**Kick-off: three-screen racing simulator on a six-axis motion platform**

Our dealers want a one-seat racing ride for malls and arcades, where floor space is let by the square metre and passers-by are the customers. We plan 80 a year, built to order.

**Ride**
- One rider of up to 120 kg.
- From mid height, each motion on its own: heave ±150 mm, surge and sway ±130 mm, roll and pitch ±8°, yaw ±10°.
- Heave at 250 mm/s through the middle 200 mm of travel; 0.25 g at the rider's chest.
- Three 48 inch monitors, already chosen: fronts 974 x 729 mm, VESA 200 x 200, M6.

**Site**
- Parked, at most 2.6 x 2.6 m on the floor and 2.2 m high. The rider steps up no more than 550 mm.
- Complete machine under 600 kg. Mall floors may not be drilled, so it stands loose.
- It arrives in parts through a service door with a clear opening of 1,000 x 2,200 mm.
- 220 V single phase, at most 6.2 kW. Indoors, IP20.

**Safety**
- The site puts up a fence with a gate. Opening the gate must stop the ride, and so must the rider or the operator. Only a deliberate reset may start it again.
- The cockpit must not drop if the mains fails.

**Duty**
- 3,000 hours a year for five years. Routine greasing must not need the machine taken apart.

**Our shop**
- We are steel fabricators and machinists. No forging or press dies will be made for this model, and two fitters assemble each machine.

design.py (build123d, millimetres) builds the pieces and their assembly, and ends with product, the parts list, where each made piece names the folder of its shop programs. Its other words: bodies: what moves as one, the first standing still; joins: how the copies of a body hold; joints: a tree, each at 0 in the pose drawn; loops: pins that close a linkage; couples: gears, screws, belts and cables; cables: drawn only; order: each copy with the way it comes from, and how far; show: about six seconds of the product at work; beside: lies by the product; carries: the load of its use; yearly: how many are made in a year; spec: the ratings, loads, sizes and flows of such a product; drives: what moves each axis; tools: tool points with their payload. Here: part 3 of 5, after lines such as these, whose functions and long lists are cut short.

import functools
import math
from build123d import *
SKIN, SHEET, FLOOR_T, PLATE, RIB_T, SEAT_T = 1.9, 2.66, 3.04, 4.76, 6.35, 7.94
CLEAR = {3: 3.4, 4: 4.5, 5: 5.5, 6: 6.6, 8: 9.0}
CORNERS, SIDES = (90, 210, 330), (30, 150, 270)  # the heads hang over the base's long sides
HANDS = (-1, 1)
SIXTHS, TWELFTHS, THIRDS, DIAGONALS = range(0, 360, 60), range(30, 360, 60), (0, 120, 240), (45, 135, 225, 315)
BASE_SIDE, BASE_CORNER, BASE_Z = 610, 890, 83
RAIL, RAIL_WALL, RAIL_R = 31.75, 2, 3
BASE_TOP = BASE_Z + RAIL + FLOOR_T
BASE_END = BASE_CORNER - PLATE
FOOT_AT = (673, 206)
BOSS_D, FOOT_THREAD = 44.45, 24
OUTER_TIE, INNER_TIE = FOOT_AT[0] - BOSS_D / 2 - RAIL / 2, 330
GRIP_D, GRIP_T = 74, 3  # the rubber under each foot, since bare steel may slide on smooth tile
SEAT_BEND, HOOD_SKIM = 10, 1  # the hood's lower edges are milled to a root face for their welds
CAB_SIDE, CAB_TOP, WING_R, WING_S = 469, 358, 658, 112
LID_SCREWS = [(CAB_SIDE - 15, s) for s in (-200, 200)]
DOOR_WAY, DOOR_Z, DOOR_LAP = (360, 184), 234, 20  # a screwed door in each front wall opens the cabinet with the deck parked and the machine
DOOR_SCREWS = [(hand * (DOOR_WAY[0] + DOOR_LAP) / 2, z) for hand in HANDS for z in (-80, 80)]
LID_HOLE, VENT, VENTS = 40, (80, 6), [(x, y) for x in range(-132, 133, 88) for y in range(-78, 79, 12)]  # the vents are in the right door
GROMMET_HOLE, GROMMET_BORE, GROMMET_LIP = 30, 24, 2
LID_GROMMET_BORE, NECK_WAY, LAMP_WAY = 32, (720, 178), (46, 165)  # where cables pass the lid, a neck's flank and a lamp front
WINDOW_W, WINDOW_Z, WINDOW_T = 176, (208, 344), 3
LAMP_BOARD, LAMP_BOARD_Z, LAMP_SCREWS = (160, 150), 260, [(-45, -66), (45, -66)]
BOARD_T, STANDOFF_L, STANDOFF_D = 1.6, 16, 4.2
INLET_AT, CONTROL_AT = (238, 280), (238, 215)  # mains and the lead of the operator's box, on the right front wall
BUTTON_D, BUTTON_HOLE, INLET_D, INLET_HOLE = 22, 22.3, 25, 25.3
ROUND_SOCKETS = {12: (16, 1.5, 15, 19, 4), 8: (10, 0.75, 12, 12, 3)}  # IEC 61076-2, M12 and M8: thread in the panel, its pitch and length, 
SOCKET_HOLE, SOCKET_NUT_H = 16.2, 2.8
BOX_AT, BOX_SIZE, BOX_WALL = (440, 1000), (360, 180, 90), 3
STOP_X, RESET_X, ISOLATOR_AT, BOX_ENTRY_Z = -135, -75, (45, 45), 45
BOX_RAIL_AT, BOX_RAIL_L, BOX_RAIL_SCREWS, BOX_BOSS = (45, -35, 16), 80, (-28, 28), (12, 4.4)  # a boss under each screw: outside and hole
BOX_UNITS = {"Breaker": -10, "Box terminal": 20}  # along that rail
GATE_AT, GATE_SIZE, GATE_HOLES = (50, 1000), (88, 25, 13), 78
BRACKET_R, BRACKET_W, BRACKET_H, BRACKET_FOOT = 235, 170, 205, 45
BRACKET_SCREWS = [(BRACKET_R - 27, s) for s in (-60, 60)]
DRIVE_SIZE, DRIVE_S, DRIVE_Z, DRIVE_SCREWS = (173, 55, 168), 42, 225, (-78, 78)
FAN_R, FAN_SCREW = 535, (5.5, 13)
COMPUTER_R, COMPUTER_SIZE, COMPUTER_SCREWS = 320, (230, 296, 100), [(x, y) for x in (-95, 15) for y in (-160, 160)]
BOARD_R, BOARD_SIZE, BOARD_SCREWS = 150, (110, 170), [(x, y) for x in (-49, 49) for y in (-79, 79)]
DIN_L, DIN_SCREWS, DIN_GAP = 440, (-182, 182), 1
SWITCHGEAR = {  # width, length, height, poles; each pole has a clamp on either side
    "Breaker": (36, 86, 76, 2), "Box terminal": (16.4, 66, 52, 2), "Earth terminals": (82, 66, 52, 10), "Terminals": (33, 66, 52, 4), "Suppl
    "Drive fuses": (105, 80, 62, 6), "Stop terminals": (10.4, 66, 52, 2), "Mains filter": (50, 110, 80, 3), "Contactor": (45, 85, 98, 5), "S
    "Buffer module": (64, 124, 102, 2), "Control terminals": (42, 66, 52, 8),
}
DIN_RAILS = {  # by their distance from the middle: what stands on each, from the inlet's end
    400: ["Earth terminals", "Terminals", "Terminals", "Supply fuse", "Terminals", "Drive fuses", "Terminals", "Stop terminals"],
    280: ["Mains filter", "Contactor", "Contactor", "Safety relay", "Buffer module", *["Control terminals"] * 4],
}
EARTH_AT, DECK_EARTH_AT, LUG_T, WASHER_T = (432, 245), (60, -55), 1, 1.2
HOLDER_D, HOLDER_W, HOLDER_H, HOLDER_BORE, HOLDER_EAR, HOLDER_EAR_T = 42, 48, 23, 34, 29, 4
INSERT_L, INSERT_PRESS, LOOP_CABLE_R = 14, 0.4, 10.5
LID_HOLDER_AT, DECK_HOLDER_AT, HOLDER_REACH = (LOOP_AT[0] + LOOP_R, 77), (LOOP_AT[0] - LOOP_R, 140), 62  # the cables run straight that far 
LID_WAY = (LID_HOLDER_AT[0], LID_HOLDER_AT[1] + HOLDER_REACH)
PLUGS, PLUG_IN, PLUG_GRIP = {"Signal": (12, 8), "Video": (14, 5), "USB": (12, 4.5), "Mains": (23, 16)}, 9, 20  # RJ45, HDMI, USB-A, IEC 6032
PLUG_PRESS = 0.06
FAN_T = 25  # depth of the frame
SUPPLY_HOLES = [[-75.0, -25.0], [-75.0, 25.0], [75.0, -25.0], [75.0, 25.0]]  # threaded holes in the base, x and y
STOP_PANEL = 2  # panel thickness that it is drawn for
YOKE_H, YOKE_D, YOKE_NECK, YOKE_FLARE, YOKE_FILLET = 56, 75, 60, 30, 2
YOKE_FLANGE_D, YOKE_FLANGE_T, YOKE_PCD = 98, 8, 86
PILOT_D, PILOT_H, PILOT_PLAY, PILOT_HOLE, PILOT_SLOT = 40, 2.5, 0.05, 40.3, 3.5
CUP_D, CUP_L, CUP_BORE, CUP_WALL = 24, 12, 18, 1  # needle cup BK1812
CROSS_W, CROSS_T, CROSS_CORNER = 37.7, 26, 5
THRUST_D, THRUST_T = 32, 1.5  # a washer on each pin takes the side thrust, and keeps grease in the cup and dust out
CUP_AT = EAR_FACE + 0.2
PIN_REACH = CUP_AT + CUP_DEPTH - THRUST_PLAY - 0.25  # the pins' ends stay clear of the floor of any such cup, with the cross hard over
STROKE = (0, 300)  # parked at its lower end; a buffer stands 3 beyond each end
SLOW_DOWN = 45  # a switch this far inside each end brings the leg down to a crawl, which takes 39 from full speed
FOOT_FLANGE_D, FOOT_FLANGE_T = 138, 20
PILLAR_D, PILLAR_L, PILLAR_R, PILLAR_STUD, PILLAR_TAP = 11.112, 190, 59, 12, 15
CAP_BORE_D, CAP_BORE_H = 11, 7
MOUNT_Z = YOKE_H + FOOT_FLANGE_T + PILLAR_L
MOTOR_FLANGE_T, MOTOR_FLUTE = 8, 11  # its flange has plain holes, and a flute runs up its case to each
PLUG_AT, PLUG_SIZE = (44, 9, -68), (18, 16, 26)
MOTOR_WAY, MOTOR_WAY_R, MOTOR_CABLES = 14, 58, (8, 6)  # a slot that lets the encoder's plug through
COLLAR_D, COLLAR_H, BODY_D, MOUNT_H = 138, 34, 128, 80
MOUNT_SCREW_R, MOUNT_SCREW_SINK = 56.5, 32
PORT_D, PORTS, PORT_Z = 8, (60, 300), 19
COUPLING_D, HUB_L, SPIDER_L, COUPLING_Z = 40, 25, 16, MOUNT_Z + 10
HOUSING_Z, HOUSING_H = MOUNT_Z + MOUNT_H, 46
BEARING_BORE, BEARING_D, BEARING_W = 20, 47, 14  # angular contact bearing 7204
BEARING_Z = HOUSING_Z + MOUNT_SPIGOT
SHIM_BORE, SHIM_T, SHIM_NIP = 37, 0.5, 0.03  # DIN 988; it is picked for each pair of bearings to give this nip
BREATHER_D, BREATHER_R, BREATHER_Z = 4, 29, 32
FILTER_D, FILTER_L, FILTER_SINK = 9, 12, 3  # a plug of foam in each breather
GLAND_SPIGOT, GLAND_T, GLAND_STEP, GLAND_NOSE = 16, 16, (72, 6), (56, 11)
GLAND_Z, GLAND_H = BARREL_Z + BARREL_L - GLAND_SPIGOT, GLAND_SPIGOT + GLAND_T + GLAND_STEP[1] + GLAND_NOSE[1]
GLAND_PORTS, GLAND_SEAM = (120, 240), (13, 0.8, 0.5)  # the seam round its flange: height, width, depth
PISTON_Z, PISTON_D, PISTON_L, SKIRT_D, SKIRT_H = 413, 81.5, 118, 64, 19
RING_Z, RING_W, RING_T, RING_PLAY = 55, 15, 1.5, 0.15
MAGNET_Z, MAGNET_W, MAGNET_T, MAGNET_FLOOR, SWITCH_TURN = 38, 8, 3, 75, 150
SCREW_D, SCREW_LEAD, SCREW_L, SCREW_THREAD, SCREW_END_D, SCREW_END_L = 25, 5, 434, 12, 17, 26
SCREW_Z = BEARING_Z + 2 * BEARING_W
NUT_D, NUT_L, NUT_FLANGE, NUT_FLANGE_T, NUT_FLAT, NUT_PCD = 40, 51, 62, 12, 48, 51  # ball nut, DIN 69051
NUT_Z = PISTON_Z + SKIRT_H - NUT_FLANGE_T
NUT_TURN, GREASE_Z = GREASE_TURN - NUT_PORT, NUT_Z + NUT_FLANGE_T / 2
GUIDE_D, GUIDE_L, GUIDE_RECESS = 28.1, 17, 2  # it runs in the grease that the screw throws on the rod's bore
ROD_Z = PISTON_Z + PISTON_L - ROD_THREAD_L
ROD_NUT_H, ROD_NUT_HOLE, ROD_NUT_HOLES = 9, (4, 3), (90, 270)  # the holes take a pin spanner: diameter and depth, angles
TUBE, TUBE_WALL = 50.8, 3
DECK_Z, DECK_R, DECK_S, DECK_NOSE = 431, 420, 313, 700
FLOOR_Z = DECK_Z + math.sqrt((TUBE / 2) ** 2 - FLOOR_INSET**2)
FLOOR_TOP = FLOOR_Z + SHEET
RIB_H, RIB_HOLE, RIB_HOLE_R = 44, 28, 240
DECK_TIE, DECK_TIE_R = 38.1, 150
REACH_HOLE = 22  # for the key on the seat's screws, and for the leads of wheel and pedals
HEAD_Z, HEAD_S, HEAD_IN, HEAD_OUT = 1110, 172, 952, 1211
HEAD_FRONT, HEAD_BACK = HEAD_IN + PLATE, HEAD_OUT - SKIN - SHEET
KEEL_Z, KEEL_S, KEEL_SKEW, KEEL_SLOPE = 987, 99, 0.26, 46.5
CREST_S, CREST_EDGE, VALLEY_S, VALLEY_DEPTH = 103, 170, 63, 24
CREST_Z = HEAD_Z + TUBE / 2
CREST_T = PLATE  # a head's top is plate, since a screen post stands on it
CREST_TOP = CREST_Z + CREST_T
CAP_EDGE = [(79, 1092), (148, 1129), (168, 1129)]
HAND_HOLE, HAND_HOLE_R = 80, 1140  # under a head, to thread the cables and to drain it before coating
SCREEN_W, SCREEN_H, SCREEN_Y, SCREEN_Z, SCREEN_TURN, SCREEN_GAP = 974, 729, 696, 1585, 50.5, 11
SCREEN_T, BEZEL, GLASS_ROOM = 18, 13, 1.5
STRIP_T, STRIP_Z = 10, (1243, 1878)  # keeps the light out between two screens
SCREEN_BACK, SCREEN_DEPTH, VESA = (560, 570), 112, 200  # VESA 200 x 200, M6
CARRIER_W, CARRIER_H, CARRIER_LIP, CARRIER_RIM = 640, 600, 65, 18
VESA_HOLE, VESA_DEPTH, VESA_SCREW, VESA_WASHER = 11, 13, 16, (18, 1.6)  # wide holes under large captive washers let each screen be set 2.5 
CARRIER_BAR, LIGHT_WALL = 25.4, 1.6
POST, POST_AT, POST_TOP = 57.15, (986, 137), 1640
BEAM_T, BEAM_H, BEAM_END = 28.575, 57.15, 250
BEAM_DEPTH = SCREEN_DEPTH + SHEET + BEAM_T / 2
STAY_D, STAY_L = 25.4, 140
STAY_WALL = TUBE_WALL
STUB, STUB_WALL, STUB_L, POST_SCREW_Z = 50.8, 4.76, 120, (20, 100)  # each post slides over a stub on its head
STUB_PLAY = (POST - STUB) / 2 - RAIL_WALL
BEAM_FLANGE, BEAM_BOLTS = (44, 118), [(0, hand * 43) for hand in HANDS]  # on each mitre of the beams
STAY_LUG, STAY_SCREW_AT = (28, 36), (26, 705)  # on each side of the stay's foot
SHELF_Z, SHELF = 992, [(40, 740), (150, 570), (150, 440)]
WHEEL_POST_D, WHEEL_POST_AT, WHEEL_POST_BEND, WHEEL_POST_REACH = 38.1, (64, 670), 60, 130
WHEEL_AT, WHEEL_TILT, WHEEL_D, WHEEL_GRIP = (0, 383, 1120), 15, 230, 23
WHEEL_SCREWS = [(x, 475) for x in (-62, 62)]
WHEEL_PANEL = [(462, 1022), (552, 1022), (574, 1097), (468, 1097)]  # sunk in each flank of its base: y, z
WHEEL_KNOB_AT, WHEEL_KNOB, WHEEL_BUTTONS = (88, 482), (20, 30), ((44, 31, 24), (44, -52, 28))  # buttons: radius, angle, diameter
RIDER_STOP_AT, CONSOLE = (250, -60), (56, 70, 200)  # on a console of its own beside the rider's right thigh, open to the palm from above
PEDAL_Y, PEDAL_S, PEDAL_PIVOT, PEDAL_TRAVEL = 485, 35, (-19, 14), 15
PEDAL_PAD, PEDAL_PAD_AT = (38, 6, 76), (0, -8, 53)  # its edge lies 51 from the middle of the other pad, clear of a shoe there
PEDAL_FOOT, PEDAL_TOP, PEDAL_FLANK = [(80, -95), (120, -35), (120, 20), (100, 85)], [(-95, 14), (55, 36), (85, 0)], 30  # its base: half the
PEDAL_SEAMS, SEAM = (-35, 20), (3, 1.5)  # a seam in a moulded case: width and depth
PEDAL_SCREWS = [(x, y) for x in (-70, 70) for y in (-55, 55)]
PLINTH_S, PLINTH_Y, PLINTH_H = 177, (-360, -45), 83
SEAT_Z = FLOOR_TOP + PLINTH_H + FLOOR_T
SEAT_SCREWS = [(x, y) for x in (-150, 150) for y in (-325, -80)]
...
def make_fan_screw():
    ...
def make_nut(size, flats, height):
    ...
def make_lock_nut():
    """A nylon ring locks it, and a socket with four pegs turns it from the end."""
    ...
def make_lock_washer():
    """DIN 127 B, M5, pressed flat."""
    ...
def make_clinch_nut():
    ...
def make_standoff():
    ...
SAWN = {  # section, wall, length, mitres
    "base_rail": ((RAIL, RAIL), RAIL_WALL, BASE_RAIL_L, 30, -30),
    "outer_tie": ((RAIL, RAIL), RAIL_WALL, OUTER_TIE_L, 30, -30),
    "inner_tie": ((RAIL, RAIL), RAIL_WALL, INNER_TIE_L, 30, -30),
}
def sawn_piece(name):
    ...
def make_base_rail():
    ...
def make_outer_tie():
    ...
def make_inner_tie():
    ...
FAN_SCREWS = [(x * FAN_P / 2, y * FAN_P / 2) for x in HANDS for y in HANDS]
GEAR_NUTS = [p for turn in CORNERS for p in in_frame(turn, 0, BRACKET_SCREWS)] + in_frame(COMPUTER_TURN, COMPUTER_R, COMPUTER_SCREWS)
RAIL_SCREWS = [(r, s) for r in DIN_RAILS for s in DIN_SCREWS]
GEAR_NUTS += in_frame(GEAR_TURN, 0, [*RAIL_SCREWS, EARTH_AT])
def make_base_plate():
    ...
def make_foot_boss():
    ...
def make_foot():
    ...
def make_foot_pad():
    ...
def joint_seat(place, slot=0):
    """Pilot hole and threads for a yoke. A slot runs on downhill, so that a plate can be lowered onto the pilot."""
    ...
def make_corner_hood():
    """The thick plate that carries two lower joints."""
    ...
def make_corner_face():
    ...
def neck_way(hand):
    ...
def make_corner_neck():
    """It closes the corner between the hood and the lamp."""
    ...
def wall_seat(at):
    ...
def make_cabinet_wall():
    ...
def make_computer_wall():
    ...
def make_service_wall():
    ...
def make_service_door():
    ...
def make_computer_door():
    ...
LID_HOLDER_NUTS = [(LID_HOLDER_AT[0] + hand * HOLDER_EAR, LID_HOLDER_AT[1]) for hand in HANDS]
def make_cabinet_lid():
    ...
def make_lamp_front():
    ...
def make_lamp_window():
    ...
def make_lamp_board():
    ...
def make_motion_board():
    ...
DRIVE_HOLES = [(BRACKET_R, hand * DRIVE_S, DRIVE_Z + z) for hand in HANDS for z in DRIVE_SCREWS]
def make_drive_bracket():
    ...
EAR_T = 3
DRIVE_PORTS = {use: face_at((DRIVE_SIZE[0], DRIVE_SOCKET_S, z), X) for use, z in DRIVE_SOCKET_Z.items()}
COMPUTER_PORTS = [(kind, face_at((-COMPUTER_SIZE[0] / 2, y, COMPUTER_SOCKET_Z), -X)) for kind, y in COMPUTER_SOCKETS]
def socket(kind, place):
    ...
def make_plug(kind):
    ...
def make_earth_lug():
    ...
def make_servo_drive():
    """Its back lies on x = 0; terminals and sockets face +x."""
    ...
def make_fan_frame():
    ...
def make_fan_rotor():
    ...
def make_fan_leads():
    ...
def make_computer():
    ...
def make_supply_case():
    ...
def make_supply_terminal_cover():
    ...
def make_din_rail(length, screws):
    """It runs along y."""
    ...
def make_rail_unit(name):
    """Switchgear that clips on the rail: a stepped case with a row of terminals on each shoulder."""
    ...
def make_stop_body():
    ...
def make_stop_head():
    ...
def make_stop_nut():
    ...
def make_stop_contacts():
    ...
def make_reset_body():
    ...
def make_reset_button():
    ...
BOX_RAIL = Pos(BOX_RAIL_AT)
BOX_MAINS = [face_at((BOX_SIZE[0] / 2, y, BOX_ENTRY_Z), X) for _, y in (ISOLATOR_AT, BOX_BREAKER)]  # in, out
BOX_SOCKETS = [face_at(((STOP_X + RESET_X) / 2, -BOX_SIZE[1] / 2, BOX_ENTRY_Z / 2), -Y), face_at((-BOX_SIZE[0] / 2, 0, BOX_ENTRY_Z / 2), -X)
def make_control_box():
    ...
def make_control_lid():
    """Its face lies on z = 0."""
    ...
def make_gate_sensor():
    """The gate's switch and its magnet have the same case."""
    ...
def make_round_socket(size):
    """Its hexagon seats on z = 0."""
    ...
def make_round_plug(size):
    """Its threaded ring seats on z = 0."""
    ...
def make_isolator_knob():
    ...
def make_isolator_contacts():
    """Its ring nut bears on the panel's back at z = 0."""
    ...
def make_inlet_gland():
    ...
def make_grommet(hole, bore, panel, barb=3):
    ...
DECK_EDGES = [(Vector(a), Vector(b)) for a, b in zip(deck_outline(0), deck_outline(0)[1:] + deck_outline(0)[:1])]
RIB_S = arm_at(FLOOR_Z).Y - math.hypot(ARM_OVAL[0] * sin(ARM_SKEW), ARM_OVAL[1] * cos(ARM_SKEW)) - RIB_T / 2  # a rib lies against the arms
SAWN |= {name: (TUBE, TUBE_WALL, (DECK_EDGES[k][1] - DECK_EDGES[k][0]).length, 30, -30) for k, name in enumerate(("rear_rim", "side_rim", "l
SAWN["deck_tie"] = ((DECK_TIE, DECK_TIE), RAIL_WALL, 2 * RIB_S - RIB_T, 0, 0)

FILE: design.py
def head_outline(top, cheek):
    """The end of a head: a keel, a round cheek about each tube, and the given top line."""
    with BuildSketch() as outline:
        touch = (HEAD_S + cheek * sin(KEEL_SLOPE), HEAD_Z - cheek * cos(KEEL_SLOPE))
        Polygon(*both_sides([(KEEL_S + 1, KEEL_Z), touch, *top[::-1]]), align=None)
        with Locations(*[(hand * HEAD_S, HEAD_Z) for hand in HANDS]):
            Circle(cheek)
    return outline.sketch


HEAD_TOP = [(VALLEY_S, CREST_TOP - VALLEY_DEPTH), (CREST_S, CREST_TOP), (HEAD_S, CREST_TOP)]


def make_head_plate():
    """The inner end, through which the tubes pass."""
    with BuildPart() as plate:
        with BuildSketch():
            add(head_outline(HEAD_TOP, TUBE / 2 + 3.6))
            with Locations(*[(hand * HEAD_S, HEAD_Z) for hand in HANDS]):
                Circle(TUBE / 2 + 0.2, mode=Mode.SUBTRACT)
        extrude(amount=PLATE)
    return plate.part


def make_head_end():
    with BuildPart() as end:
        extrude(head_outline(HEAD_TOP, TUBE / 2 + 0.6), amount=SHEET)
    return end.part


def make_head_cap():
    with BuildPart() as cap:
        extrude(head_outline(CAP_EDGE, TUBE / 2 + 0.6), amount=SKIN)
    return cap.part


def keel_rim(hand, x):
    """Where a sloped face of the keel comes up to its tube, at x."""
    point, out = keel_face(hand)
    down = Vector(0, out.Z, -out.Y).normalized() * hand
    middle = Vector(x, hand * HEAD_S, HEAD_Z)
    across = Vector(0, out.Y, out.Z)
    off = (point - middle).dot(out) / across.length
    nearest = min(max(0, off - SEAT_T / across.length), off)
    return middle + across.normalized() * off + down * (math.sqrt(max((TUBE / 2) ** 2 - nearest**2, 0)) + 0.2)


def make_head_keel():
    """The thick plate that carries two upper joints."""
    flanges, stations = [], 10
    for hand in HANDS:
        point, out = keel_face(hand)
        front, back = HEAD_FRONT, HEAD_BACK + SEAT_T * out.X
        rim = [keel_rim(hand, back + (front - back) * k / stations) for k in range(stations + 1)]
        flanges.append((0, [on_plane(point, out, x=x, z=KEEL_Z) for x in (front, back)] + rim))
    bottom = [on_plane(*keel_face(hand), x=x, z=KEEL_Z) for hand, x in ((-1, HEAD_FRONT), (-1, HEAD_BACK), (1, HEAD_BACK), (1, HEAD_FRONT))]
    with BuildPart() as keel:
        folded(bottom, Z, flanges, SEAT_T, SEAT_BEND)
        for hand in HANDS:
            joint_seat(keel_seat(hand), PILOT_SLOT)
        with Locations(*from_below([(HAND_HOLE_R, 0, KEEL_Z)])):
            drilled(HAND_HOLE, SEAT_T, point=False)
    return keel.part


def post_hole(hand):
    """In a front head's frame: where the cables rise into the stub."""
    return tuple(spun(stub_place(hand).position, 60 * hand - 90))


def head_top(holes):
    def strip(a, b):
        return [(x, s, z) for x, (s, z) in ((HEAD_FRONT, a), (HEAD_BACK, a), (HEAD_BACK, b), (HEAD_FRONT, b))]

    flanges, valley = [], CREST_Z - VALLEY_DEPTH
    for hand in HANDS:
        line = [(hand * VALLEY_S, valley), (hand * CREST_S, CREST_Z), (hand * (CREST_EDGE + 3), CREST_Z)]
        flanges += [(0, strip(*line[:2])), (len(flanges) + 1, strip(*line[1:]))]
    with BuildPart() as top:
        folded(strip((-VALLEY_S, valley), (VALLEY_S, valley)), Z, flanges, CREST_T, CREST_T)
        for hand in holes:
            with Locations(post_hole(hand)):
                drilled(GROMMET_HOLE, CREST_T, point=False)
    return top.part


def make_rear_head_top():
    return head_top(())


def make_left_head_top():
    return head_top([-1])


def make_right_head_top():
    return head_top([1])


# Screen support
POST_L = POST_TOP - CREST_TOP
POST_HOLE_Z = 330
SAWN |= {
    "screen_post": ((POST, POST), RAIL_WALL, POST_L, 0, 0),
    "post_stub": ((STUB, STUB), STUB_WALL, STUB_L, 0, 0),
    "centre_beam": ((BEAM_T, BEAM_H), RAIL_WALL, 2 * BEAM_REACH, -SCREEN_TURN / 2, SCREEN_TURN / 2),
    "side_beam": ((BEAM_T, BEAM_H), RAIL_WALL, BEAM_REACH + BEAM_END, -SCREEN_TURN / 2, 0),
    "carrier_bar": ((CARRIER_BAR, CARRIER_BAR), LIGHT_WALL, CARRIER_H, 0, 0),
    "stay": (STAY_D, STAY_WALL, SCREEN_Z - BEAM_H / 2 - STAY_Z, 45, 0),
    "stay_foot": (STAY_D, STAY_WALL, STAY_L, 45, 0),
}


def post_screws(size, length, aside):
    """On two neighbouring walls of a tube that lies along x, each that far off its middle toward the other."""
    return [face_at(X * (z - length / 2) + out * size / 2 + other * aside, out) for out, other in ((Y, -Z), (-Z, Y)) for z in POST_SCREW_Z]


STUB_THREADS, POST_SCREWS = post_screws(STUB, STUB_L, 0), post_screws(POST, POST_L, STUB_PLAY)


def make_post_stub():
    with BuildPart() as stub:
        sawn(*SAWN["post_stub"])
        with Locations(*STUB_THREADS):
            drilled(6, STUB_WALL, point=False)
    return stub.part


def make_screen_post():
    with BuildPart() as post:
        sawn(*SAWN["screen_post"])
        with Locations(face_at((POST_HOLE_Z - POST_L / 2, POST / 2, 0), Y)):
            drilled(GROMMET_HOLE, RAIL_WALL, point=False)
        with Locations(*POST_SCREWS):
            drilled(CLEAR[6], RAIL_WALL, point=False)
    return post.part


def make_tube_plug(size, wall):
    """For a round tube if size is a number, else for a box."""
    # Its ribs, which stand 0.5 over the bore and bend over in it, are drawn as one sleeve
    def section(inset):
        with BuildSketch() as outline:
            if isinstance(size, float):
                Circle(size / 2 - inset)
            else:
                RectangleRounded(size[0] - 2 * inset, size[1] - 2 * inset, max(RAIL_R - inset, 0.5))
        return outline.sketch

    with BuildPart() as plug:
        extrude(section(0), amount=4)
        extrude(section(wall - PLUG_PRESS / 2) - section(2 * wall), amount=-14)
    return plug.part


def make_centre_beam():
    return sawn_piece("centre_beam")


def make_side_beam():
    return sawn_piece("side_beam")


def make_beam_flange():
    with BuildPart() as flange:
        with BuildSketch():
            RectangleRounded(*BEAM_FLANGE, 6)
            with Locations(*BEAM_BOLTS):
                Circle(CLEAR[8] / 2, mode=Mode.SUBTRACT)
        extrude(amount=RIB_T)
    return flange.part


def make_carrier_bar():
    return sawn_piece("carrier_bar")


def make_stay():
    return sawn_piece("stay")


def make_stay_foot():
    return sawn_piece("stay_foot")


def make_stay_lug():
    """Its thread is the origin, and its edge toward -x lies against the stay's foot."""
    foot = math.sqrt(RIB_T * (STAY_D - RIB_T))
    with BuildPart() as lug:
        with BuildSketch():
            with Locations((foot - STAY_SCREW_AT[0], 0)):
                RectangleRounded(*STAY_LUG, 3, align=(Align.MIN, Align.CENTER))
            Circle(3, mode=Mode.SUBTRACT)
        extrude(amount=RIB_T)
    return lug.part


VESA_HOLES = [(x * VESA / 2, z * VESA / 2) for x in HANDS for z in HANDS]
SOCKET_AT, SOCKET_WINDOW = (90, -190), (120, 50)
SCREEN_PORTS = {kind: face_at((SOCKET_AT[0] + hand * 25, SCREEN_DEPTH, SOCKET_AT[1]), Y) for kind, hand in (("Video", -1), ("Mains", 1))}


def make_screen_carrier():
    """A pan round the screen's rear case. In the screen's frame, less the depth of that case."""
    w, h, gap = CARRIER_W / 2, CARRIER_H / 2, SHEET + 1
    flanges = [(0, [(-w + gap, 0, k * h), (w - gap, 0, k * h), (w - gap, -CARRIER_LIP, k * h), (-w + gap, -CARRIER_LIP, k * h)]) for k in HANDS]
    flanges += [(0, [(k * w, 0, gap - h), (k * w, 0, h - gap), (k * w, -CARRIER_RIM, h - gap), (k * w, -CARRIER_RIM, gap - h)]) for k in HANDS]
    with BuildPart() as carrier:
        folded([(-w, 0, -h), (w, 0, -h), (w, 0, h), (-w, 0, h)], Y, flanges, SHEET, SHEET)
        with BuildSketch(Plane.XZ):
            with Locations(*VESA_HOLES):
                Circle(VESA_HOLE / 2)
            with Locations(SOCKET_AT):
                RectangleRounded(*SOCKET_WINDOW, 8)
        extrude(amount=-SHEET, mode=Mode.SUBTRACT)
    return carrier.part


def make_screen():
    with BuildPart() as screen:
        with BuildSketch(Plane.XZ):
            Rectangle(SCREEN_W, SCREEN_H)
        extrude(amount=-SCREEN_T)
        with BuildSketch(Plane.XZ):
            Rectangle(SCREEN_W - 2 * BEZEL, SCREEN_H - 2 * BEZEL)
        extrude(amount=-5, mode=Mode.SUBTRACT)
        with BuildSketch(Plane.XZ.offset(-SCREEN_T)):
            RectangleRounded(*SCREEN_BACK, 10)
        extrude(amount=SCREEN_T - SCREEN_DEPTH)
        with Locations((0, SCREEN_T, 0)):  # the rear case is hollow
            Box(SCREEN_BACK[0] - 8, SCREEN_DEPTH - SCREEN_T - 14, SCREEN_BACK[1] - 8, align=(Align.CENTER, Align.MIN, Align.CENTER), mode=Mode.SUBTRACT)
        with Locations(*[face_at((x, SCREEN_DEPTH, z), Y) for x, z in VESA_HOLES]):
            drilled(6, VESA_DEPTH, point=False)
        for kind, port in SCREEN_PORTS.items():
            socket(kind, port)
    return screen.part


def make_screen_glass():
    with BuildPart() as glass:
        with BuildSketch(Plane.XZ.offset(-2)):
            Rectangle(SCREEN_W - 2 * (BEZEL + GLASS_ROOM), SCREEN_H - 2 * (BEZEL + GLASS_ROOM))
        extrude(amount=-3)
    return glass.part


def make_gap_strip():
    with BuildPart() as strip:
        Box(STRIP_Z[1] - STRIP_Z[0], SCREEN_T - 4, STRIP_T, align=LOW)
    return strip.part


# Controls and seat
WHEEL_POST_PATH = [(0, 0, 0), (0, 0, SHELF_Z - WHEEL_POST_D / 2 - FLOOR_TOP), (0, -WHEEL_POST_REACH, SHELF_Z - WHEEL_POST_D / 2 - FLOOR_TOP)]


def make_wheel_post():
    with BuildPart() as post:
        bent_tube(WHEEL_POST_PATH, WHEEL_POST_BEND, WHEEL_POST_D, TUBE_WALL)
    return post.part


def make_wheel_shelf():
    with BuildPart() as shelf:
        with BuildSketch() as outline:
            Polygon(*both_sides(SHELF[::-1]), align=None)
            fillet(outline.vertices(), 30)
            with Locations(*WHEEL_SCREWS):
                Circle(CLEAR[6] / 2, mode=Mode.SUBTRACT)
            with Locations(*both_sides([STAY_SCREW_AT])):
                Circle(VESA_HOLE / 2, mode=Mode.SUBTRACT)
            with Locations((0, WHEEL_LEAD_Y)):
                Circle(REACH_HOLE / 2, mode=Mode.SUBTRACT)
        extrude(amount=PLATE)
    return shelf.part


def make_plinth():
    (rear, front), gap = PLINTH_Y, 0.4
    corners = [Vector(x, y, PLINTH_H) for x, y in both_sides([(PLINTH_S, rear), (PLINTH_S, front)])]
    flanges = []
    for a, b in zip(corners, corners[1:] + corners[:1]):
        a, b = a + (b - a).normalized() * gap, b - (b - a).normalized() * gap
        flanges.append((0, [a, b, b - Z * PLINTH_H, a - Z * PLINTH_H]))
    with BuildPart() as plinth:
        folded(corners, Z, flanges, FLOOR_T, FLOOR_T)
        with Locations(*[(x, y, PLINTH_H + FLOOR_T) for x, y in SEAT_SCREWS]):
            drilled(CLEAR[8], FLOOR_T, point=False)
    return plinth.part


def make_stop_console():
    """A channel that is open toward the seat, with a flap on top for the rider's stop."""
    (x, y), height, gap = (side / 2 for side in CONSOLE[:2]), CONSOLE[2], 0.4
    flanges = [(0, [(x, hand * y, 0), (x, hand * y, height - gap), (-x, hand * y, height - gap), (-x, hand * y, 0)]) for hand in HANDS]
    flanges.append((0, [(x, gap - y, height), (x, y - gap, height), (-x, y - gap, height), (-x, gap - y, height)]))
    with BuildPart() as console:
        folded([(x, s, z) for s, z in both_sides([(y, 0), (y, height)])], X, flanges, SHEET, SHEET)
        with Locations((0, 0, height + SHEET)):
            drilled(BUTTON_HOLE, SHEET, point=False)
    return console.part


WHEEL_PLANE = Plane(WHEEL_AT, x_dir=X, z_dir=(0, -cos(WHEEL_TILT), sin(WHEEL_TILT)))
WHEEL_SHAFT_D, WHEEL_SHAFT_L, WHEEL_LEAD_Y = 36, 120, 520
SHELF_TOP = SHELF_Z + PLATE


def make_wheel_base():
    (low, narrow, *_), (high, wide, *_) = sections = (SHELF_TOP, 85, 440, 560), (1105, 122, 452, 590)
    with BuildPart() as base:
        for z, half, rear, front in sections:
            with BuildSketch(Plane.XY.offset(z)):
                with Locations((0, (rear + front) / 2)):
                    RectangleRounded(2 * half, front - rear, 10)
        loft()
        for hand in HANDS:
            out = Vector(hand * (high - low), 0, narrow - wide).normalized()
            panel = Face(Wire.make_polygon([on_plane((hand * narrow, 0, low), out, y=y, z=z) - out * SEAM[1] for y, z in WHEEL_PANEL]))
            extrude(panel, amount=2 * SEAM[1], dir=out, mode=Mode.SUBTRACT)
        with BuildSketch(Plane.XZ.offset(-445)):
            with Locations((0, 1100)):
                RectangleRounded(130, 90, 22)
        extrude(amount=-135)
        with Locations(*[(hand * WHEEL_KNOB_AT[0], WHEEL_KNOB_AT[1], 1105) for hand in HANDS]):  # the knobs of its clamps
            Cylinder(WHEEL_KNOB[0] / 2, WHEEL_KNOB[1], align=LOW)
        with Locations(WHEEL_PLANE.offset(-32).location):
            Cylinder(32, 50, align=HIGH)
            drilled(WHEEL_SHAFT_D + 0.1, WHEEL_SHAFT_L - 32 + 0.1, point=False)
        with Locations(WHEEL_PLANE.offset(20.1 - WHEEL_SHAFT_L).location):
            drilled(WHEEL_SHAFT_D + 10, 20.2, point=False)
        with Locations(*from_below([(x, y, SHELF_TOP) for x, y in WHEEL_SCREWS])):
            drilled(6, 14, point=False)
    return base.part


def make_wheel():
    """Its axis is z, toward the rider."""
    with BuildPart() as wheel:
        Torus((WHEEL_D - WHEEL_GRIP) / 2, WHEEL_GRIP / 2)
        turned([(0, -WHEEL_SHAFT_L), (WHEEL_SHAFT_D / 2 + 4, -WHEEL_SHAFT_L), (WHEEL_SHAFT_D / 2 + 4, 20 - WHEEL_SHAFT_L), (WHEEL_SHAFT_D / 2, 20 - WHEEL_SHAFT_L), (WHEEL_SHAFT_D / 2, -26),
                (58, -18), (58, 4), (30, 6), (26, 12), (0, 13)])
        for turn, width in ((0, 30), (180, 30), (270, 64)):
            with Locations(Rot(0, 0, turn) * Pos(WHEEL_D / 4 + 12, 0, -2)):
                Box(60, width, 9)
        for radius, turn, d in WHEEL_BUTTONS:
            with Locations(*ring(radius, (turn, 180 - turn))):
                Cylinder(d / 2, 11, align=LOW)
        (keys, pad), (dial, rocker) = (ring(radius, (turn, 180 - turn), 11) for radius, turn, _ in WHEEL_BUTTONS)
        with Locations(keys):
            with PolarLocations(7.5, 4):
                Cylinder(3.5, 3, align=LOW)
        with Locations(*[Pos(pad) * Rot(0, 0, turn) for turn in (0, 90)]):
            Box(20, 7, 3, align=LOW)
        with Locations(dial):
            with PolarLocations(WHEEL_BUTTONS[1][2] / 2, 8):
                Cylinder(2.5, 6, align=HIGH, mode=Mode.SUBTRACT)
        with Locations(dial, rocker):
            Cylinder(8, 3, align=LOW)
        with Locations(*[(hand * 62, 22, -20) for hand in HANDS]):  # gear paddles
            Box(34, 80, 5)
    return wheel.part


def make_wheel_clamp():
    with BuildPart() as clamp:
        with Locations((0, -10, 0)):
            Box(30, 70, 26, align=HIGH)
        fillet(clamp.edges().filter_by(Axis.Z), 6)
        with Locations(*from_below([(0, 0, -26)])):
            drilled(CLEAR[6], 26)
            drilled(CAP_BORE_D, 16, point=False)
    return clamp.part


PEDAL_ARM_W, PEDAL_PIN_D, PEDAL_LEAN = 16, 8, 35


def pedal_wedge():
    """A heel plate that rises toward the toe, with facets on its flanks."""
    with BuildPart() as wedge:
        with BuildSketch(Plane.YZ):
            Polygon((PEDAL_TOP[0][0], 0), *PEDAL_TOP[::-1], align=None)
        extrude(amount=PEDAL_FOOT[1][0], both=True)
        for hand in HANDS:
            for a, b in zip(PEDAL_FOOT, PEDAL_FOOT[1:]):
                inward = Vector(hand * (a[1] - b[1]), b[0] - a[0]).normalized()
                split(bisect_by=Plane((hand * a[0], a[1], 0), z_dir=inward * cos(PEDAL_FLANK) - Z * sin(PEDAL_FLANK)))
    return wedge.part


def make_pedal_base():
    wedge, (width, depth) = pedal_wedge(), SEAM
    with BuildPart() as seams:
        with Locations(*[(0, y, 0) for y in PEDAL_SEAMS]):
            Box(2 * PEDAL_FOOT[1][0], width, 2 * PEDAL_TOP[1][1], align=LOW)
        add(wedge.moved(Pos(0, 0, -depth)), mode=Mode.SUBTRACT)
    with BuildPart() as base:
        add(wedge)
        add(seams.part, mode=Mode.SUBTRACT)
        with Locations(*[(hand * PEDAL_S, *PEDAL_PIVOT) for hand in HANDS]):
            with Locations((0, 12, -10)):
                Box(PEDAL_ARM_W + 0.4, 90, 60, align=LOW, mode=Mode.SUBTRACT)
            Cylinder(PEDAL_PIN_D / 2 + 0.05, PEDAL_ARM_W + 20, rotation=(0, 90, 0), mode=Mode.SUBTRACT)
        with Locations(*from_below([(x, y, 0) for x, y in PEDAL_SCREWS])):
            drilled(6, 12, point=False)
    return base.part


def make_pedal():
    """It turns about x."""
    with BuildPart() as pedal:
        Cylinder(PEDAL_PIN_D / 2, PEDAL_ARM_W + 19, rotation=(0, 90, 0))
        Cylinder(9, PEDAL_ARM_W, rotation=(0, 90, 0))
        with Locations(Rot(-PEDAL_LEAN, 0, 0)):
            Box(PEDAL_ARM_W, 10, 80, align=LOW)
            with Locations(PEDAL_PAD_AT):
                Box(*PEDAL_PAD)
                with Locations(*[(x, 0, z) for x in (-12, 12) for z in range(-28, 29, 14)]):
                    Cylinder(3.5, 8, rotation=(90, 0, 0), mode=Mode.SUBTRACT)
                with Locations(*[(0, -PEDAL_PAD[1] / 2, z) for z in range(-21, 22, 14)]):  # tread ribs
                    Box(PEDAL_PAD[0] - 4, 3, 3)
    return pedal.part


RUNNER_Y, RUNNER_L = sum(PLINTH_Y) / 2, PLINTH_Y[1] - PLINTH_Y[0]


def runner_tee(play=0):
    """The head of a runner, which its slide wraps."""
    low = RUNNER_H - SLIDE_T
    with BuildSketch(Plane.XZ.offset(-RUNNER_Y)) as tee:
        Polygon(*both_sides([(13 + play, low), (13 + play, low + 3 - play), (20 + play, low + 3 - play), (20 + play, low + 7 + play)]), align=None)
    return tee.sketch


def make_seat_runner():
    """The fixed rail, along y."""
    with BuildPart() as runner:
        with Locations((0, RUNNER_Y, 0)):
            Box(40, RUNNER_L - 20, RUNNER_H - SLIDE_T, align=LOW)
        extrude(runner_tee(), amount=RUNNER_L / 2 - 10, both=True)
        with Locations(*from_below([(0, y, 0) for _, y in SEAT_SCREWS[:2]])):
            drilled(8, 18, point=False)
    return runner.part


def make_seat_slide():
    """The rail that moves with the seat."""
    with BuildPart() as slide:
        with Locations((0, RUNNER_Y, RUNNER_H)):
            Box(64, RUNNER_L + 6, SLIDE_T, align=HIGH)
        extrude(runner_tee(0.1), amount=RUNNER_L, both=True, mode=Mode.SUBTRACT)
    return slide.part


def padded(points):
    return Wire([Edge.make_spline([Vector(p) for p in points], periodic=True)])


def seat_cushion():
    sections = []
    for y, half, bolster, middle in CUSHION:
        low = SEAT_Z + RUNNER_H - 8 + max(0, y + 55) * 1.1
        right = [(0.5 * half, low), (0.9 * half, low + 2), (half, (low + bolster) / 2), (0.86 * half, bolster), (0.55 * half, middle + 2)]
        sections.append(padded([(x, y, z) for x, z in [(0, low), *right, (0, middle), *[(-x, z) for x, z in right[::-1]]]]))
    return Solid.make_loft(sections)


def seat_back():
    sections = []
    for z, back, spine, half, tip, pad in BACKREST:
        right = [(0.55 * spine, back), (spine, back + 0.12 * (tip - back)), (0.4 * spine + 0.6 * half, (back + tip) / 2), (half, tip - 0.14 * (tip - back)), (0.88 * half, tip), (0.58 * half, (tip + 3 * pad) / 4)]
        sections.append(padded([(x, y, z) for x, y in [(0, back), *right, (0, pad), *[(-x, y) for x, y in right[::-1]]]]))
    return Solid.make_loft(sections)


BELT_SEATS = [Plane((hand * RECLINER_OUT, *BELT_AT), x_dir=Y * hand, z_dir=X * hand).location for hand in HANDS]


def bolster_seam(back, hand):
    """What a stitched seam takes out of the outer side of a bolster."""
    z, width, depth = BOLSTER_SEAM
    with BuildPart() as seam:
        with Locations((hand * 185, -480, z)):
            Box(80, 80, width)
        add(back.moved(Pos(-hand * depth, depth)), mode=Mode.SUBTRACT)
    return seam.part


def make_seat():
    back = seat_back()
    seams = [bolster_seam(back, hand) for hand in HANDS]
    (low, low_y, *_), (high, high_y, *_) = BACKREST[8], BACKREST[11]
    lean = Vector(0, high_y - low_y, high - low).normalized()
    with BuildPart() as seat:
        add(seat_cushion())
        add(back)
        split(bisect_by=Plane.XY.offset(SEAT_Z + RUNNER_H))
        add(seams, mode=Mode.SUBTRACT)
        behind = Plane(Vector(0, low_y - 3, low) - lean * low, x_dir=X, z_dir=X.cross(lean))
        for grow, depth, mode in ((HARNESS_BEZEL, 66, Mode.ADD), (0, 100, Mode.SUBTRACT)):  # the harness slots, each lined with a bezel
            with BuildSketch(behind) as slots:
                Polygon(*HARNESS_SLOT, align=None)
                fillet(slots.vertices(), 8)
                offset(amount=grow)
                mirror(about=Plane.YZ)
            extrude(amount=-depth, mode=mode)
        for hand in HANDS:  # the recliner, up each side of the backrest
            for outline, reach in RECLINER:
                with BuildSketch(Plane.YZ.offset(hand * RECLINER_IN)):
                    Polygon(*outline, align=None)
                extrude(amount=reach - RECLINER_IN, dir=X * hand)
            with Locations(face_at((hand * RECLINER_BAR, *RECLINER_BOLT[:2]), X * hand)):
                Cylinder(RECLINER_BOLT[2] / 2, 4, align=LOW)
        with Locations(*BELT_SEATS):
            drilled(BELT_BOLT[0], BELT_BOLT[2], point=False)
    return seat.part


def belt_anchor(width, length):
    """A steel tab on z = 0, from its bolt up y."""
    with BuildSketch() as tab:
        Circle(width / 2)
        Rectangle(width, length, align=(Align.CENTER, Align.MIN))
        Circle(BELT_BOLT[0] / 2 + 0.4, mode=Mode.SUBTRACT)
    return tab.sketch


def make_belt_reel():
    """The webbing is wound in, and its tongue stands on top."""
    with BuildPart() as reel:
        extrude(belt_anchor(40, 40), amount=BELT_PLATE)
        with Locations((0, 52, BELT_PLATE / 2)):
            Box(62, 64, 48, align=LOW)
            with Locations((0, 42, 30)):
                Box(47, 20, 2.5)
                with Locations((0, 16)):
                    Box(56, 16, 8)
                with Locations((0, 38)):
                    Box(24, 30, 3)
                    Box(12, 10, 3, mode=Mode.SUBTRACT)
    return reel.part


def make_belt_buckle():
    with BuildPart() as buckle:
        extrude(belt_anchor(28, 60), amount=BELT_PLATE)
        with BuildSketch(Plane.XY.offset(BELT_PLATE)):
            with Locations((0, 80)):
                RectangleRounded(42, 64, 8)
        extrude(amount=20)
        with Locations((0, 112, 11)):  # the tongue goes in here
            Box(25, 64, 3.5, mode=Mode.SUBTRACT)
    return buckle.part


def make_belt_bolt():
    d, _, length = BELT_BOLT
    with BuildPart() as bolt:
        add(make_nut(d, 15.9, 7))
        turned(broken([(0, -length), (d / 2, -length), (d / 2, 7), (0, 7)], 1))
    return bolt.part


# Where everything stands
AT_CORNERS, AT_SIDES = ([Rot(0, 0, turn) for turn in turns] for turns in (CORNERS, SIDES))
AT_GEAR, AT_COMPUTER, AT_REAR = AT_SIDES
RIGHT_HEAD, LEFT_HEAD, REAR_HEAD = AT_SIDES

LEGS = [corner * leg_planes(hand)[0].location for corner in AT_CORNERS for hand in HANDS]
YOKES = [corner * face.location for corner in AT_CORNERS for hand in HANDS for face in leg_planes(hand)[1]]
SCREENS = [screen_frame(hand) for hand in (-1, 0, 1)]
ACROSS = Rot(0, 0, -90)  # turns a tube that lies along x so that its y points outward
UPRIGHT = Rot(0, -90, 0)
END_BARS = [SCREENS[hand + 1] * Pos(hand * (BEAM_END + CARRIER_BAR / 2), SCREEN_DEPTH + SHEET + CARRIER_BAR / 2, 0) for hand in HANDS]  # up the back of each side carrier
POSTS, STUBS = ([place(hand) * Pos(0, 0, length / 2) * UPRIGHT for hand in HANDS] for place, length in ((post_place, POST_L), (stub_place, STUB_L)))
MITRES = [SCREENS[1] * Pos(hand * BEAM_HALF, BEAM_DEPTH) * Rot(0, 0, -hand * SCREEN_TURN / 2) * Plane((0, 0, 0), x_dir=Y, z_dir=X * -hand).location for hand in HANDS]  # z points to the middle
STAY_LUGS = [Pos(hand * STAY_SCREW_AT[0], STAY_SCREW_AT[1], SHELF_TOP) * Rot(0, 0, 90 - 90 * hand) for hand in HANDS]
RIDER_STOP = Pos(*RIDER_STOP_AT, FLOOR_TOP + CONSOLE[2] + SHEET)
CONTROL_BOX = Pos(*BOX_AT, 0)
OPERATOR_STOP, RESET, ISOLATOR = (CONTROL_BOX * Pos(*p, BOX_SIZE[2]) for p in ((STOP_X, 0), (RESET_X, 0), ISOLATOR_AT))
GATE_SWITCH = Pos(*GATE_AT, 0)
DOORS = [side * wall_seat((0, DOOR_Z)) for side in (AT_GEAR, AT_COMPUTER)]
# The first of each is in the cabinet's wall, the others are in the operator's box
INLETS = [AT_GEAR * wall_seat(INLET_AT), *[CONTROL_BOX * seat for seat in BOX_MAINS]]
CONTROL_SOCKETS = [AT_GEAR * wall_seat(CONTROL_AT), *[CONTROL_BOX * seat for seat in BOX_SOCKETS]]
PANELS = (SKIN, BOX_WALL, BOX_WALL)
CONTROL_PLUGS = [socket * Pos(0, 0, ROUND_SOCKETS[12][4]) for socket in CONTROL_SOCKETS]
SWITCH_PLUG = Pos(0, 0, YOKE_H) * SWITCH_SOCKET * Pos(0, 0, ROUND_SOCKETS[8][4])
BREATHERS = radial(BODY_D / 2 - FILTER_SINK, PORTS, HOUSING_Z + BREATHER_Z) + radial(BODY_D / 2 - FILTER_SINK, GLAND_PORTS, GLAND_Z + GLAND_SPIGOT + GLAND_T / 2)
BALL_NUT = Pos(0, 0, NUT_Z) * Rot(0, 0, NUT_TURN)
LAMP_BOARD_R = WING_R + SKIN - STANDOFF_L - BOARD_T
LAMP_BOARDS = [corner * Plane.YZ.offset(LAMP_BOARD_R).location * Pos(0, LAMP_BOARD_Z) for corner in AT_CORNERS]
MOTION_BOARD = AT_GEAR * Pos(BOARD_R, 0, BASE_Z + RAIL + STANDOFF_L)
PEDALS = [Pos(hand * PEDAL_S, PEDAL_Y + PEDAL_PIVOT[0], FLOOR_TOP + PEDAL_PIVOT[1]) for hand in HANDS]
STOPS = [OPERATOR_STOP, RIDER_STOP]
FANS = [corner * Pos(FAN_R, 0, BASE_TOP + FAN_T) * Rot(180, 0, 0) for corner in AT_CORNERS]
DRIVES = [corner * Pos(BRACKET_R, hand * DRIVE_S, DRIVE_Z) for corner in AT_CORNERS for hand in HANDS]
COMPUTER, SUPPLY = AT_COMPUTER * Pos(COMPUTER_R, 0, BASE_TOP), AT_GEAR * Pos(0, 0, BASE_TOP) * Rot(0, 0, 90)
EARTHS = [AT_GEAR * Pos(*EARTH_AT, BASE_TOP) * Rot(0, 0, 180), Pos(*DECK_EARTH_AT, FLOOR_Z) * Rot(0, 180, 0)]
LAMP_WAYS = [Plane.YZ.offset(WING_R + SKIN).location * Pos(hand * LAMP_WAY[0], LAMP_WAY[1]) for hand in HANDS]
PLUGGED = {kind: [COMPUTER * port for fits, port in COMPUTER_PORTS if fits == kind] for kind in PLUGS}
PLUGGED["Signal"] = [drive * port for drive in DRIVES for port in DRIVE_PORTS.values()][:-1]
for kind, port in SCREEN_PORTS.items():
    PLUGGED[kind] += [screen * port for screen in SCREENS]
RIB_WAYS = [AT_SIDES[hand < 0] * face_at((RIB_HOLE_R, hand * (RIB_S + RIB_T / 2), DECK_Z), Y * hand) for hand in HANDS]
SWITCH_ZS = [PISTON_Z + MAGNET_Z + MAGNET_W / 2 + end - hand * SLOW_DOWN for end, hand in zip(STROKE, HANDS)]
CLIPS = [Pos(*LID_HOLDER_AT, CAB_TOP + SKIN), Pos(*DECK_HOLDER_AT, FLOOR_Z - DECK_TIE) * Rot(0, 180, 0)]
INSERTS = [Pos((clip * Pos(0, (HOLDER_W - INSERT_L) / 2, HOLDER_H)).position) * Rot(0, 0, turn) for clip, turn in zip(CLIPS, (0, 180))]
BELT_ENDS = [BELT_SEATS[0] * Rot(0, 0, BUCKLE_LEAN), BELT_SEATS[1]]
HEAD_WAYS = [AT_SIDES[hand < 0] * Pos(post_hole(hand)) for hand in HANDS]


def way(place, local=Z):
    """A direction of a placed frame."""
    return (place * Pos(local)).position - place.position


def cross_place(inner, outer):
    """x lies along the ears of the yoke on the leg, y along those of the other."""
    return Plane((inner * Pos(0, 0, YOKE_H)).position, x_dir=way(inner, X), z_dir=way(inner, X).cross(way(outer, X))).location


CROSSES = [cross_place(YOKES[k + inner], YOKES[k + outer]) for k in range(0, len(YOKES), 4) for inner, outer in ((1, 0), (2, 3))]
EARS = [Pos(0, 0, YOKE_H) * Rot(0, 90 * hand, 0) for hand in HANDS]


def copies(piece, frames, spots=(Location(),)):
    return [piece.moved(frame * (spot if isinstance(spot, Location) else Pos(spot))) for frame in frames for spot in spots]


def on_legs(piece, *spots):
    return copies(piece, LEGS, [Pos(0, 0, spot) if isinstance(spot, (int, float)) else spot for spot in spots])


def rim_place(k):
    a, b = DECK_EDGES[k]
    return Plane((a + b) / 2 + Z * DECK_Z, x_dir=b - a, z_dir=Z).location


def on_rail(name):
    if name in BOX_UNITS:
        return [CONTROL_BOX * BOX_RAIL * Pos(0, BOX_UNITS[name])]
    places = []
    for r, row in DIN_RAILS.items():
        widths = [SWITCHGEAR[unit][0] + DIN_GAP for unit in row]
        places += [AT_GEAR * Pos(r, DIN_L / 2 - sum(widths[:k]) - widths[k] / 2, BASE_TOP) for k, unit in enumerate(row) if unit == name]
    return places


if __name__ == "__main__":
    screw_m6x16, screw_m6x25, screw_m5x8, clinch_nut = make_cap_screw(6, 16), make_cap_screw(6, 25), make_button_screw(5, 8), make_clinch_nut()
    rail_z, feet = BASE_Z + RAIL / 2, [(FOOT_AT[0], hand * FOOT_AT[1]) for hand in HANDS]
    assembly = Compound(children=[
        Pos(0, 0, BASE_Z + RAIL) * make_base_plate(),  # Base plate-1
        *copies(clinch_nut, from_below((*p, BASE_Z + RAIL) for p in GEAR_NUTS)),  # Gear nut
        *copies(make_base_rail(), AT_SIDES, [Pos(BASE_SIDE - RAIL / 2, 0, rail_z) * ACROSS]),  # Base rail
        *copies(make_outer_tie(), AT_CORNERS, [Pos(OUTER_TIE, 0, rail_z) * ACROSS]),  # Outer tie
        *copies(make_inner_tie(), AT_CORNERS, [Pos(INNER_TIE, 0, rail_z) * ACROSS]),  # Inner tie
        *copies(make_foot_boss(), AT_CORNERS, [(*p, BASE_Z) for p in feet]),  # Foot boss
        *copies(make_foot_pad(), AT_CORNERS, [(*p, 0) for p in feet]),  # Foot pad
        *copies(make_foot(), AT_CORNERS, [(*p, GRIP_T) for p in feet]),  # Foot
        *copies(make_nut(FOOT_THREAD, 36, 12), AT_CORNERS, from_below((*p, BASE_Z) for p in feet)),  # Foot nut
        *copies(make_corner_hood(), AT_CORNERS),  # Corner hood
        *copies(make_corner_face(), AT_CORNERS, [Plane.YZ.offset(BASE_END).location * Pos(0, BASE_Z)]),  # Corner face
        *copies(make_corner_neck(), AT_CORNERS),  # Corner neck
        AT_REAR * make_cabinet_wall(),  # Cabinet wall-1
        AT_COMPUTER * make_computer_wall(),  # Computer wall-1
        AT_GEAR * make_service_wall(),  # Service wall-1
        *copies(clinch_nut, AT_SIDES, from_below((*p, CAB_TOP - SKIN) for p in LID_SCREWS)),  # Lid nut
        Pos(0, 0, CAB_TOP) * make_cabinet_lid(),  # Cabinet lid-1
        *copies(clinch_nut, from_below((*p, CAB_TOP) for p in LID_HOLDER_NUTS)),  # Clip nut
        *copies(make_button_screw(5, 6), AT_SIDES, [(*p, CAB_TOP + SKIN) for p in LID_SCREWS]),  # Lid screw
        DOORS[0] * make_service_door(),  # Service door-1
        DOORS[1] * make_computer_door(),  # Computer door-1
        *copies(clinch_nut, DOORS, from_below((*p, -SKIN) for p in DOOR_SCREWS)),  # Door nut
        *copies(make_button_screw(5, 6), DOORS, [(*p, SKIN) for p in DOOR_SCREWS]),  # Door screw
        Pos(*LID_WAY, CAB_TOP + SKIN) * make_grommet(LID_HOLE, LID_GROMMET_BORE, 2),  # Lid grommet-1
        *copies(make_grommet(GROMMET_HOLE, GROMMET_BORE, 2), AT_CORNERS, LAMP_WAYS),  # Lamp grommet
        *copies(make_grommet(GROMMET_HOLE, GROMMET_BORE, 2.7), AT_CORNERS, [neck_way(hand) for hand in HANDS]),  # Neck grommet
        *copies(make_lamp_front(), AT_CORNERS),  # Lamp front
        *copies(make_lamp_window(), AT_CORNERS, [Plane.YZ.offset(WING_R - WINDOW_T).location * Pos(0, WINDOW_Z[0])]),  # Lamp window
        *copies(make_lamp_board(), LAMP_BOARDS),  # Lamp board
        MOTION_BOARD * make_motion_board(),  # Motion board-1
        *copies(make_standoff(), LAMP_BOARDS, from_below((*p, BOARD_T + STANDOFF_L) for p in LAMP_SCREWS)),  # Standoff
        *copies(make_standoff(), [MOTION_BOARD], [(*p, -STANDOFF_L) for p in BOARD_SCREWS]),  # Standoff
        *copies(make_button_screw(3, 6), LAMP_BOARDS, from_below(LAMP_SCREWS)),  # Board screw
        *copies(make_button_screw(3, 6), [MOTION_BOARD], [(*p, BOARD_T) for p in BOARD_SCREWS]),  # Board screw
        *copies(make_drive_bracket(), AT_CORNERS),  # Drive bracket
        *copies(clinch_nut, AT_CORNERS, [face_at(Vector(p) - X * SHEET, -X) for p in DRIVE_HOLES]),  # Drive nut
        *copies(screw_m5x8, AT_CORNERS, [(*p, BASE_TOP + SHEET) for p in BRACKET_SCREWS]),  # Bracket screw
        *copies(make_servo_drive(), DRIVES),  # Servo drive
        *copies(screw_m5x8, AT_CORNERS, [face_at(Vector(p) + X * EAR_T, X) for p in DRIVE_HOLES]),  # Drive screw
        *copies(make_fan_frame(), FANS),  # Fan frame
        *copies(make_fan_rotor(), FANS),  # Fan rotor
        *copies(make_fan_leads(), FANS),  # Fan leads
        *copies(make_fan_screw(), FANS, [(*p, FAN_T + FLOOR_T) for p in FAN_SCREWS]),  # Fan screw
        COMPUTER * make_computer(),  # Computer-1
        *copies(screw_m5x8, [COMPUTER], [(*p, EAR_T) for p in COMPUTER_SCREWS]),  # Gear screw
        *copies(screw_m5x8, [AT_GEAR], [(*p, BASE_TOP + 1) for p in RAIL_SCREWS]),  # Gear screw
        *copies(make_earth_lug(), EARTHS),  # Earth lug
        *copies(make_lock_washer(), EARTHS, [(0, 0, LUG_T)]),  # Lock washer
        *copies(screw_m5x8, EARTHS, [(0, 0, LUG_T + WASHER_T)]),  # Earth screw
        SUPPLY * make_supply_case(),  # Power supply-1
        SUPPLY * make_supply_terminal_cover(),  # Supply cover-1
        *copies(make_button_screw(4, 6), [SUPPLY], from_below((*p, -FLOOR_T) for p in SUPPLY_HOLES)),  # Supply screw
        *copies(make_din_rail(DIN_L, DIN_SCREWS), [AT_GEAR], [(r, 0, BASE_TOP) for r in DIN_RAILS]),  # Mounting rail
        *copies(make_rail_unit("Earth terminals"), on_rail("Earth terminals")),  # Earth terminals
        *copies(make_rail_unit("Terminals"), on_rail("Terminals")),  # Terminals
        *copies(make_rail_unit("Supply fuse"), on_rail("Supply fuse")),  # Supply fuse
        *copies(make_rail_unit("Drive fuses"), on_rail("Drive fuses")),  # Drive fuses
        *copies(make_rail_unit("Stop terminals"), on_rail("Stop terminals")),  # Stop terminals
        *copies(make_rail_unit("Mains filter"), on_rail("Mains filter")),  # Mains filter
        *copies(make_rail_unit("Contactor"), on_rail("Contactor")),  # Contactor
        *copies(make_rail_unit("Safety relay"), on_rail("Safety relay")),  # Safety relay
        *copies(make_rail_unit("Buffer module"), on_rail("Buffer module")),  # Buffer module
        *copies(make_rail_unit("Control terminals"), on_rail("Control terminals")),  # Control terminals
        *copies(make_plug("Signal"), PLUGGED["Signal"]),  # Signal plug
        *copies(make_plug("Video"), PLUGGED["Video"]),  # Video plug
        *copies(make_plug("USB"), PLUGGED["USB"]),  # USB plug
        *copies(make_plug("Mains"), PLUGGED["Mains"]),  # Mains plug
        *copies(make_stop_body(), STOPS),  # Stop body
        *copies(make_stop_head(), STOPS),  # Stop head
        *copies(make_stop_nut(), [stop * Pos(0, 0, STOP_PANEL - panel) for stop, panel in zip(STOPS, (BOX_WALL, SHEET))]),  # Stop nut
        *copies(make_stop_contacts(), STOPS),  # Stop contacts
        CONTROL_BOX * make_control_box(),  # Control box-1
        CONTROL_BOX * Pos(0, 0, BOX_SIZE[2]) * make_control_lid(),  # Control lid-1
        CONTROL_BOX * BOX_RAIL * make_din_rail(BOX_RAIL_L, BOX_RAIL_SCREWS),  # Box rail-1
        *copies(make_fan_screw(), [CONTROL_BOX * BOX_RAIL], [(0, s, 1) for s in BOX_RAIL_SCREWS]),  # Box screw
        *copies(make_rail_unit("Breaker"), on_rail("Breaker")),  # Breaker
        *copies(make_rail_unit("Box terminal"), on_rail("Box terminal")),  # Box terminal
        GATE_SWITCH * make_gate_sensor(),  # Gate switch-1
        GATE_SWITCH * Pos(0, GATE_SIZE[1]) * make_gate_sensor(),  # Gate magnet-1
        RESET * make_reset_body(),  # Reset body-1
        RESET * make_reset_button(),  # Reset button-1
        RESET * Pos(0, 0, STOP_PANEL - BOX_WALL) * make_stop_nut(),  # Reset nut-1
        RESET * make_stop_contacts(),  # Reset contacts-1
        ISOLATOR * make_isolator_knob(),  # Isolator knob-1
        ISOLATOR * Pos(0, 0, -BOX_WALL) * make_isolator_contacts(),  # Isolator contacts-1
        *copies(make_inlet_gland(), INLETS),  # Inlet gland
        *copies(make_nut(INLET_D, 30, 3.5), [inlet * Pos(0, 0, -panel - 3.5) for inlet, panel in zip(INLETS, PANELS)]),  # Inlet nut
        *copies(make_round_socket(12), CONTROL_SOCKETS),  # Control socket
        *copies(make_nut(ROUND_SOCKETS[12][0], 19, SOCKET_NUT_H), [seat * Pos(0, 0, -panel - SOCKET_NUT_H) for seat, panel in zip(CONTROL_SOCKETS, PANELS)]),  # Socket nut
        *copies(make_round_plug(12), CONTROL_PLUGS),  # Control plug

        *copies(make_yoke(), YOKES),  # Yoke
        *copies(make_needle_cup(), YOKES, [ear * Pos(0, 0, CUP_AT) for ear in EARS]),  # Needle cup
        *copies(make_circlip(), YOKES, [ear * Pos(0, 0, CUP_AT + CUP_L + 0.02) for ear in EARS]),  # Circlip
        *copies(screw_m6x16, [yoke for k, yoke in enumerate(YOKES) if k % 4 != 1], ring(YOKE_PCD / 2, TWELFTHS, YOKE_FLANGE_T)),  # Yoke screw
        *copies(make_cap_screw(6, 20), YOKES[1::4], ring(YOKE_PCD / 2, TWELFTHS, YOKE_FLANGE_T)),  # Foot screw
        *copies(make_cross_block(), CROSSES),  # Cross block
        *copies(make_long_pin(), CROSSES, [face_at(X * -PIN_REACH, X)]),  # Long pin
        *copies(make_short_pin(), CROSSES, radial(CUP_BORE / 2, (90, 270), 0)),  # Short pin
        *copies(make_washer(THRUST_D, CUP_BORE + 0.15, THRUST_T), CROSSES, radial(CROSS_W / 2, (0, 180, 90, 270), 0)),  # Thrust washer
        *on_legs(make_foot_flange(), YOKE_H),  # Foot flange
        *on_legs(make_cable_grip(), (MOTOR_WAY_R, 0, YOKE_H + FOOT_FLANGE_T)),  # Cable grip
        *on_legs(make_round_socket(8), Pos(0, 0, YOKE_H) * SWITCH_SOCKET),  # Switch socket
        *on_legs(make_round_plug(8), SWITCH_PLUG),  # Switch plug
        *on_legs(make_pillar(), *[Rot(0, 0, turn) * Pos(PILLAR_R, 0, MOUNT_Z - PILLAR_L) * Rot(0, 0, 90) for turn in TWELFTHS]),  # Pillar
        *on_legs(screw_m6x25, *from_below(ring(PILLAR_R, TWELFTHS, YOKE_H + CAP_BORE_H))),  # Pillar screw
        *on_legs(make_motor_case(), MOUNT_Z),  # Motor case
        *on_legs(make_motor_rotor(), MOUNT_Z),  # Motor rotor
        *on_legs(make_motor_plug(), *[(PLUG_AT[0], hand * PLUG_AT[1], MOUNT_Z + PLUG_AT[2]) for hand in HANDS]),  # Motor plug
        *on_legs(make_cap_screw(5, 20), *from_below((x, y, MOUNT_Z - MOTOR_FLANGE_T) for x, y, _ in MOTOR_SCREWS)),  # Motor screw
        *on_legs(make_motor_mount(), MOUNT_Z),  # Motor mount
        *on_legs(make_cap_screw(6, 60), *from_below(ring(MOUNT_SCREW_R, THIRDS, MOUNT_Z + MOUNT_SCREW_SINK))),  # Mount screw
        *on_legs(make_motor_hub(), COUPLING_Z),  # Motor hub
        *on_legs(make_spider(), COUPLING_Z + HUB_L),  # Spider
        *on_legs(make_screw_hub(), Pos(0, 0, COUPLING_Z + 2 * HUB_L + SPIDER_L) * Rot(0, 180, 0)),  # Screw hub
        *on_legs(make_bearing_housing(), HOUSING_Z),  # Bearing housing
        *on_legs(make_bearing_outer(), BEARING_Z, BEARING_Z + BEARING_W),  # Bearing outer
        *on_legs(make_bearing_inner(), BEARING_Z, BEARING_Z + BEARING_W),  # Bearing inner
        *on_legs(make_washer(BEARING_D - 0.2, SHIM_BORE, SHIM_T), BEARING_Z - SHIM_T),  # Shim
        *on_legs(make_lock_nut(), *from_below([(0, 0, BEARING_Z)])),  # Lock nut
        *on_legs(make_ball_screw(), SCREW_Z),  # Ball screw
        *on_legs(make_ball_nut(), BALL_NUT),  # Ball nut
        *on_legs(make_grease_nipple(), BALL_NUT * NIPPLE_SEAT),  # Grease nipple
        *on_legs(screw_m6x25, *from_below(ring(NUT_PCD / 2, NUT_SCREWS, NUT_Z))),  # Nut screw
        *on_legs(make_tip_guide(), SCREW_Z + SCREW_L - GUIDE_RECESS),  # Tip guide
        *on_legs(make_cap_screw(8, 25), SCREW_Z + SCREW_L - GUIDE_RECESS + GUIDE_L),  # Tip screw
        *on_legs(make_piston(), PISTON_Z),  # Piston
        *on_legs(make_wear_ring(), PISTON_Z + RING_Z + 0.1),  # Wear ring
        *on_legs(make_magnet(), PISTON_Z + MAGNET_Z + 0.1),  # Magnet
        *on_legs(make_rod(), ROD_Z),  # Rod
        *on_legs(make_rod_flange(), ROD_FLANGE_Z),  # Rod flange
        *on_legs(make_rod_nut(), ROD_FLANGE_Z - ROD_NUT_H),  # Rod nut
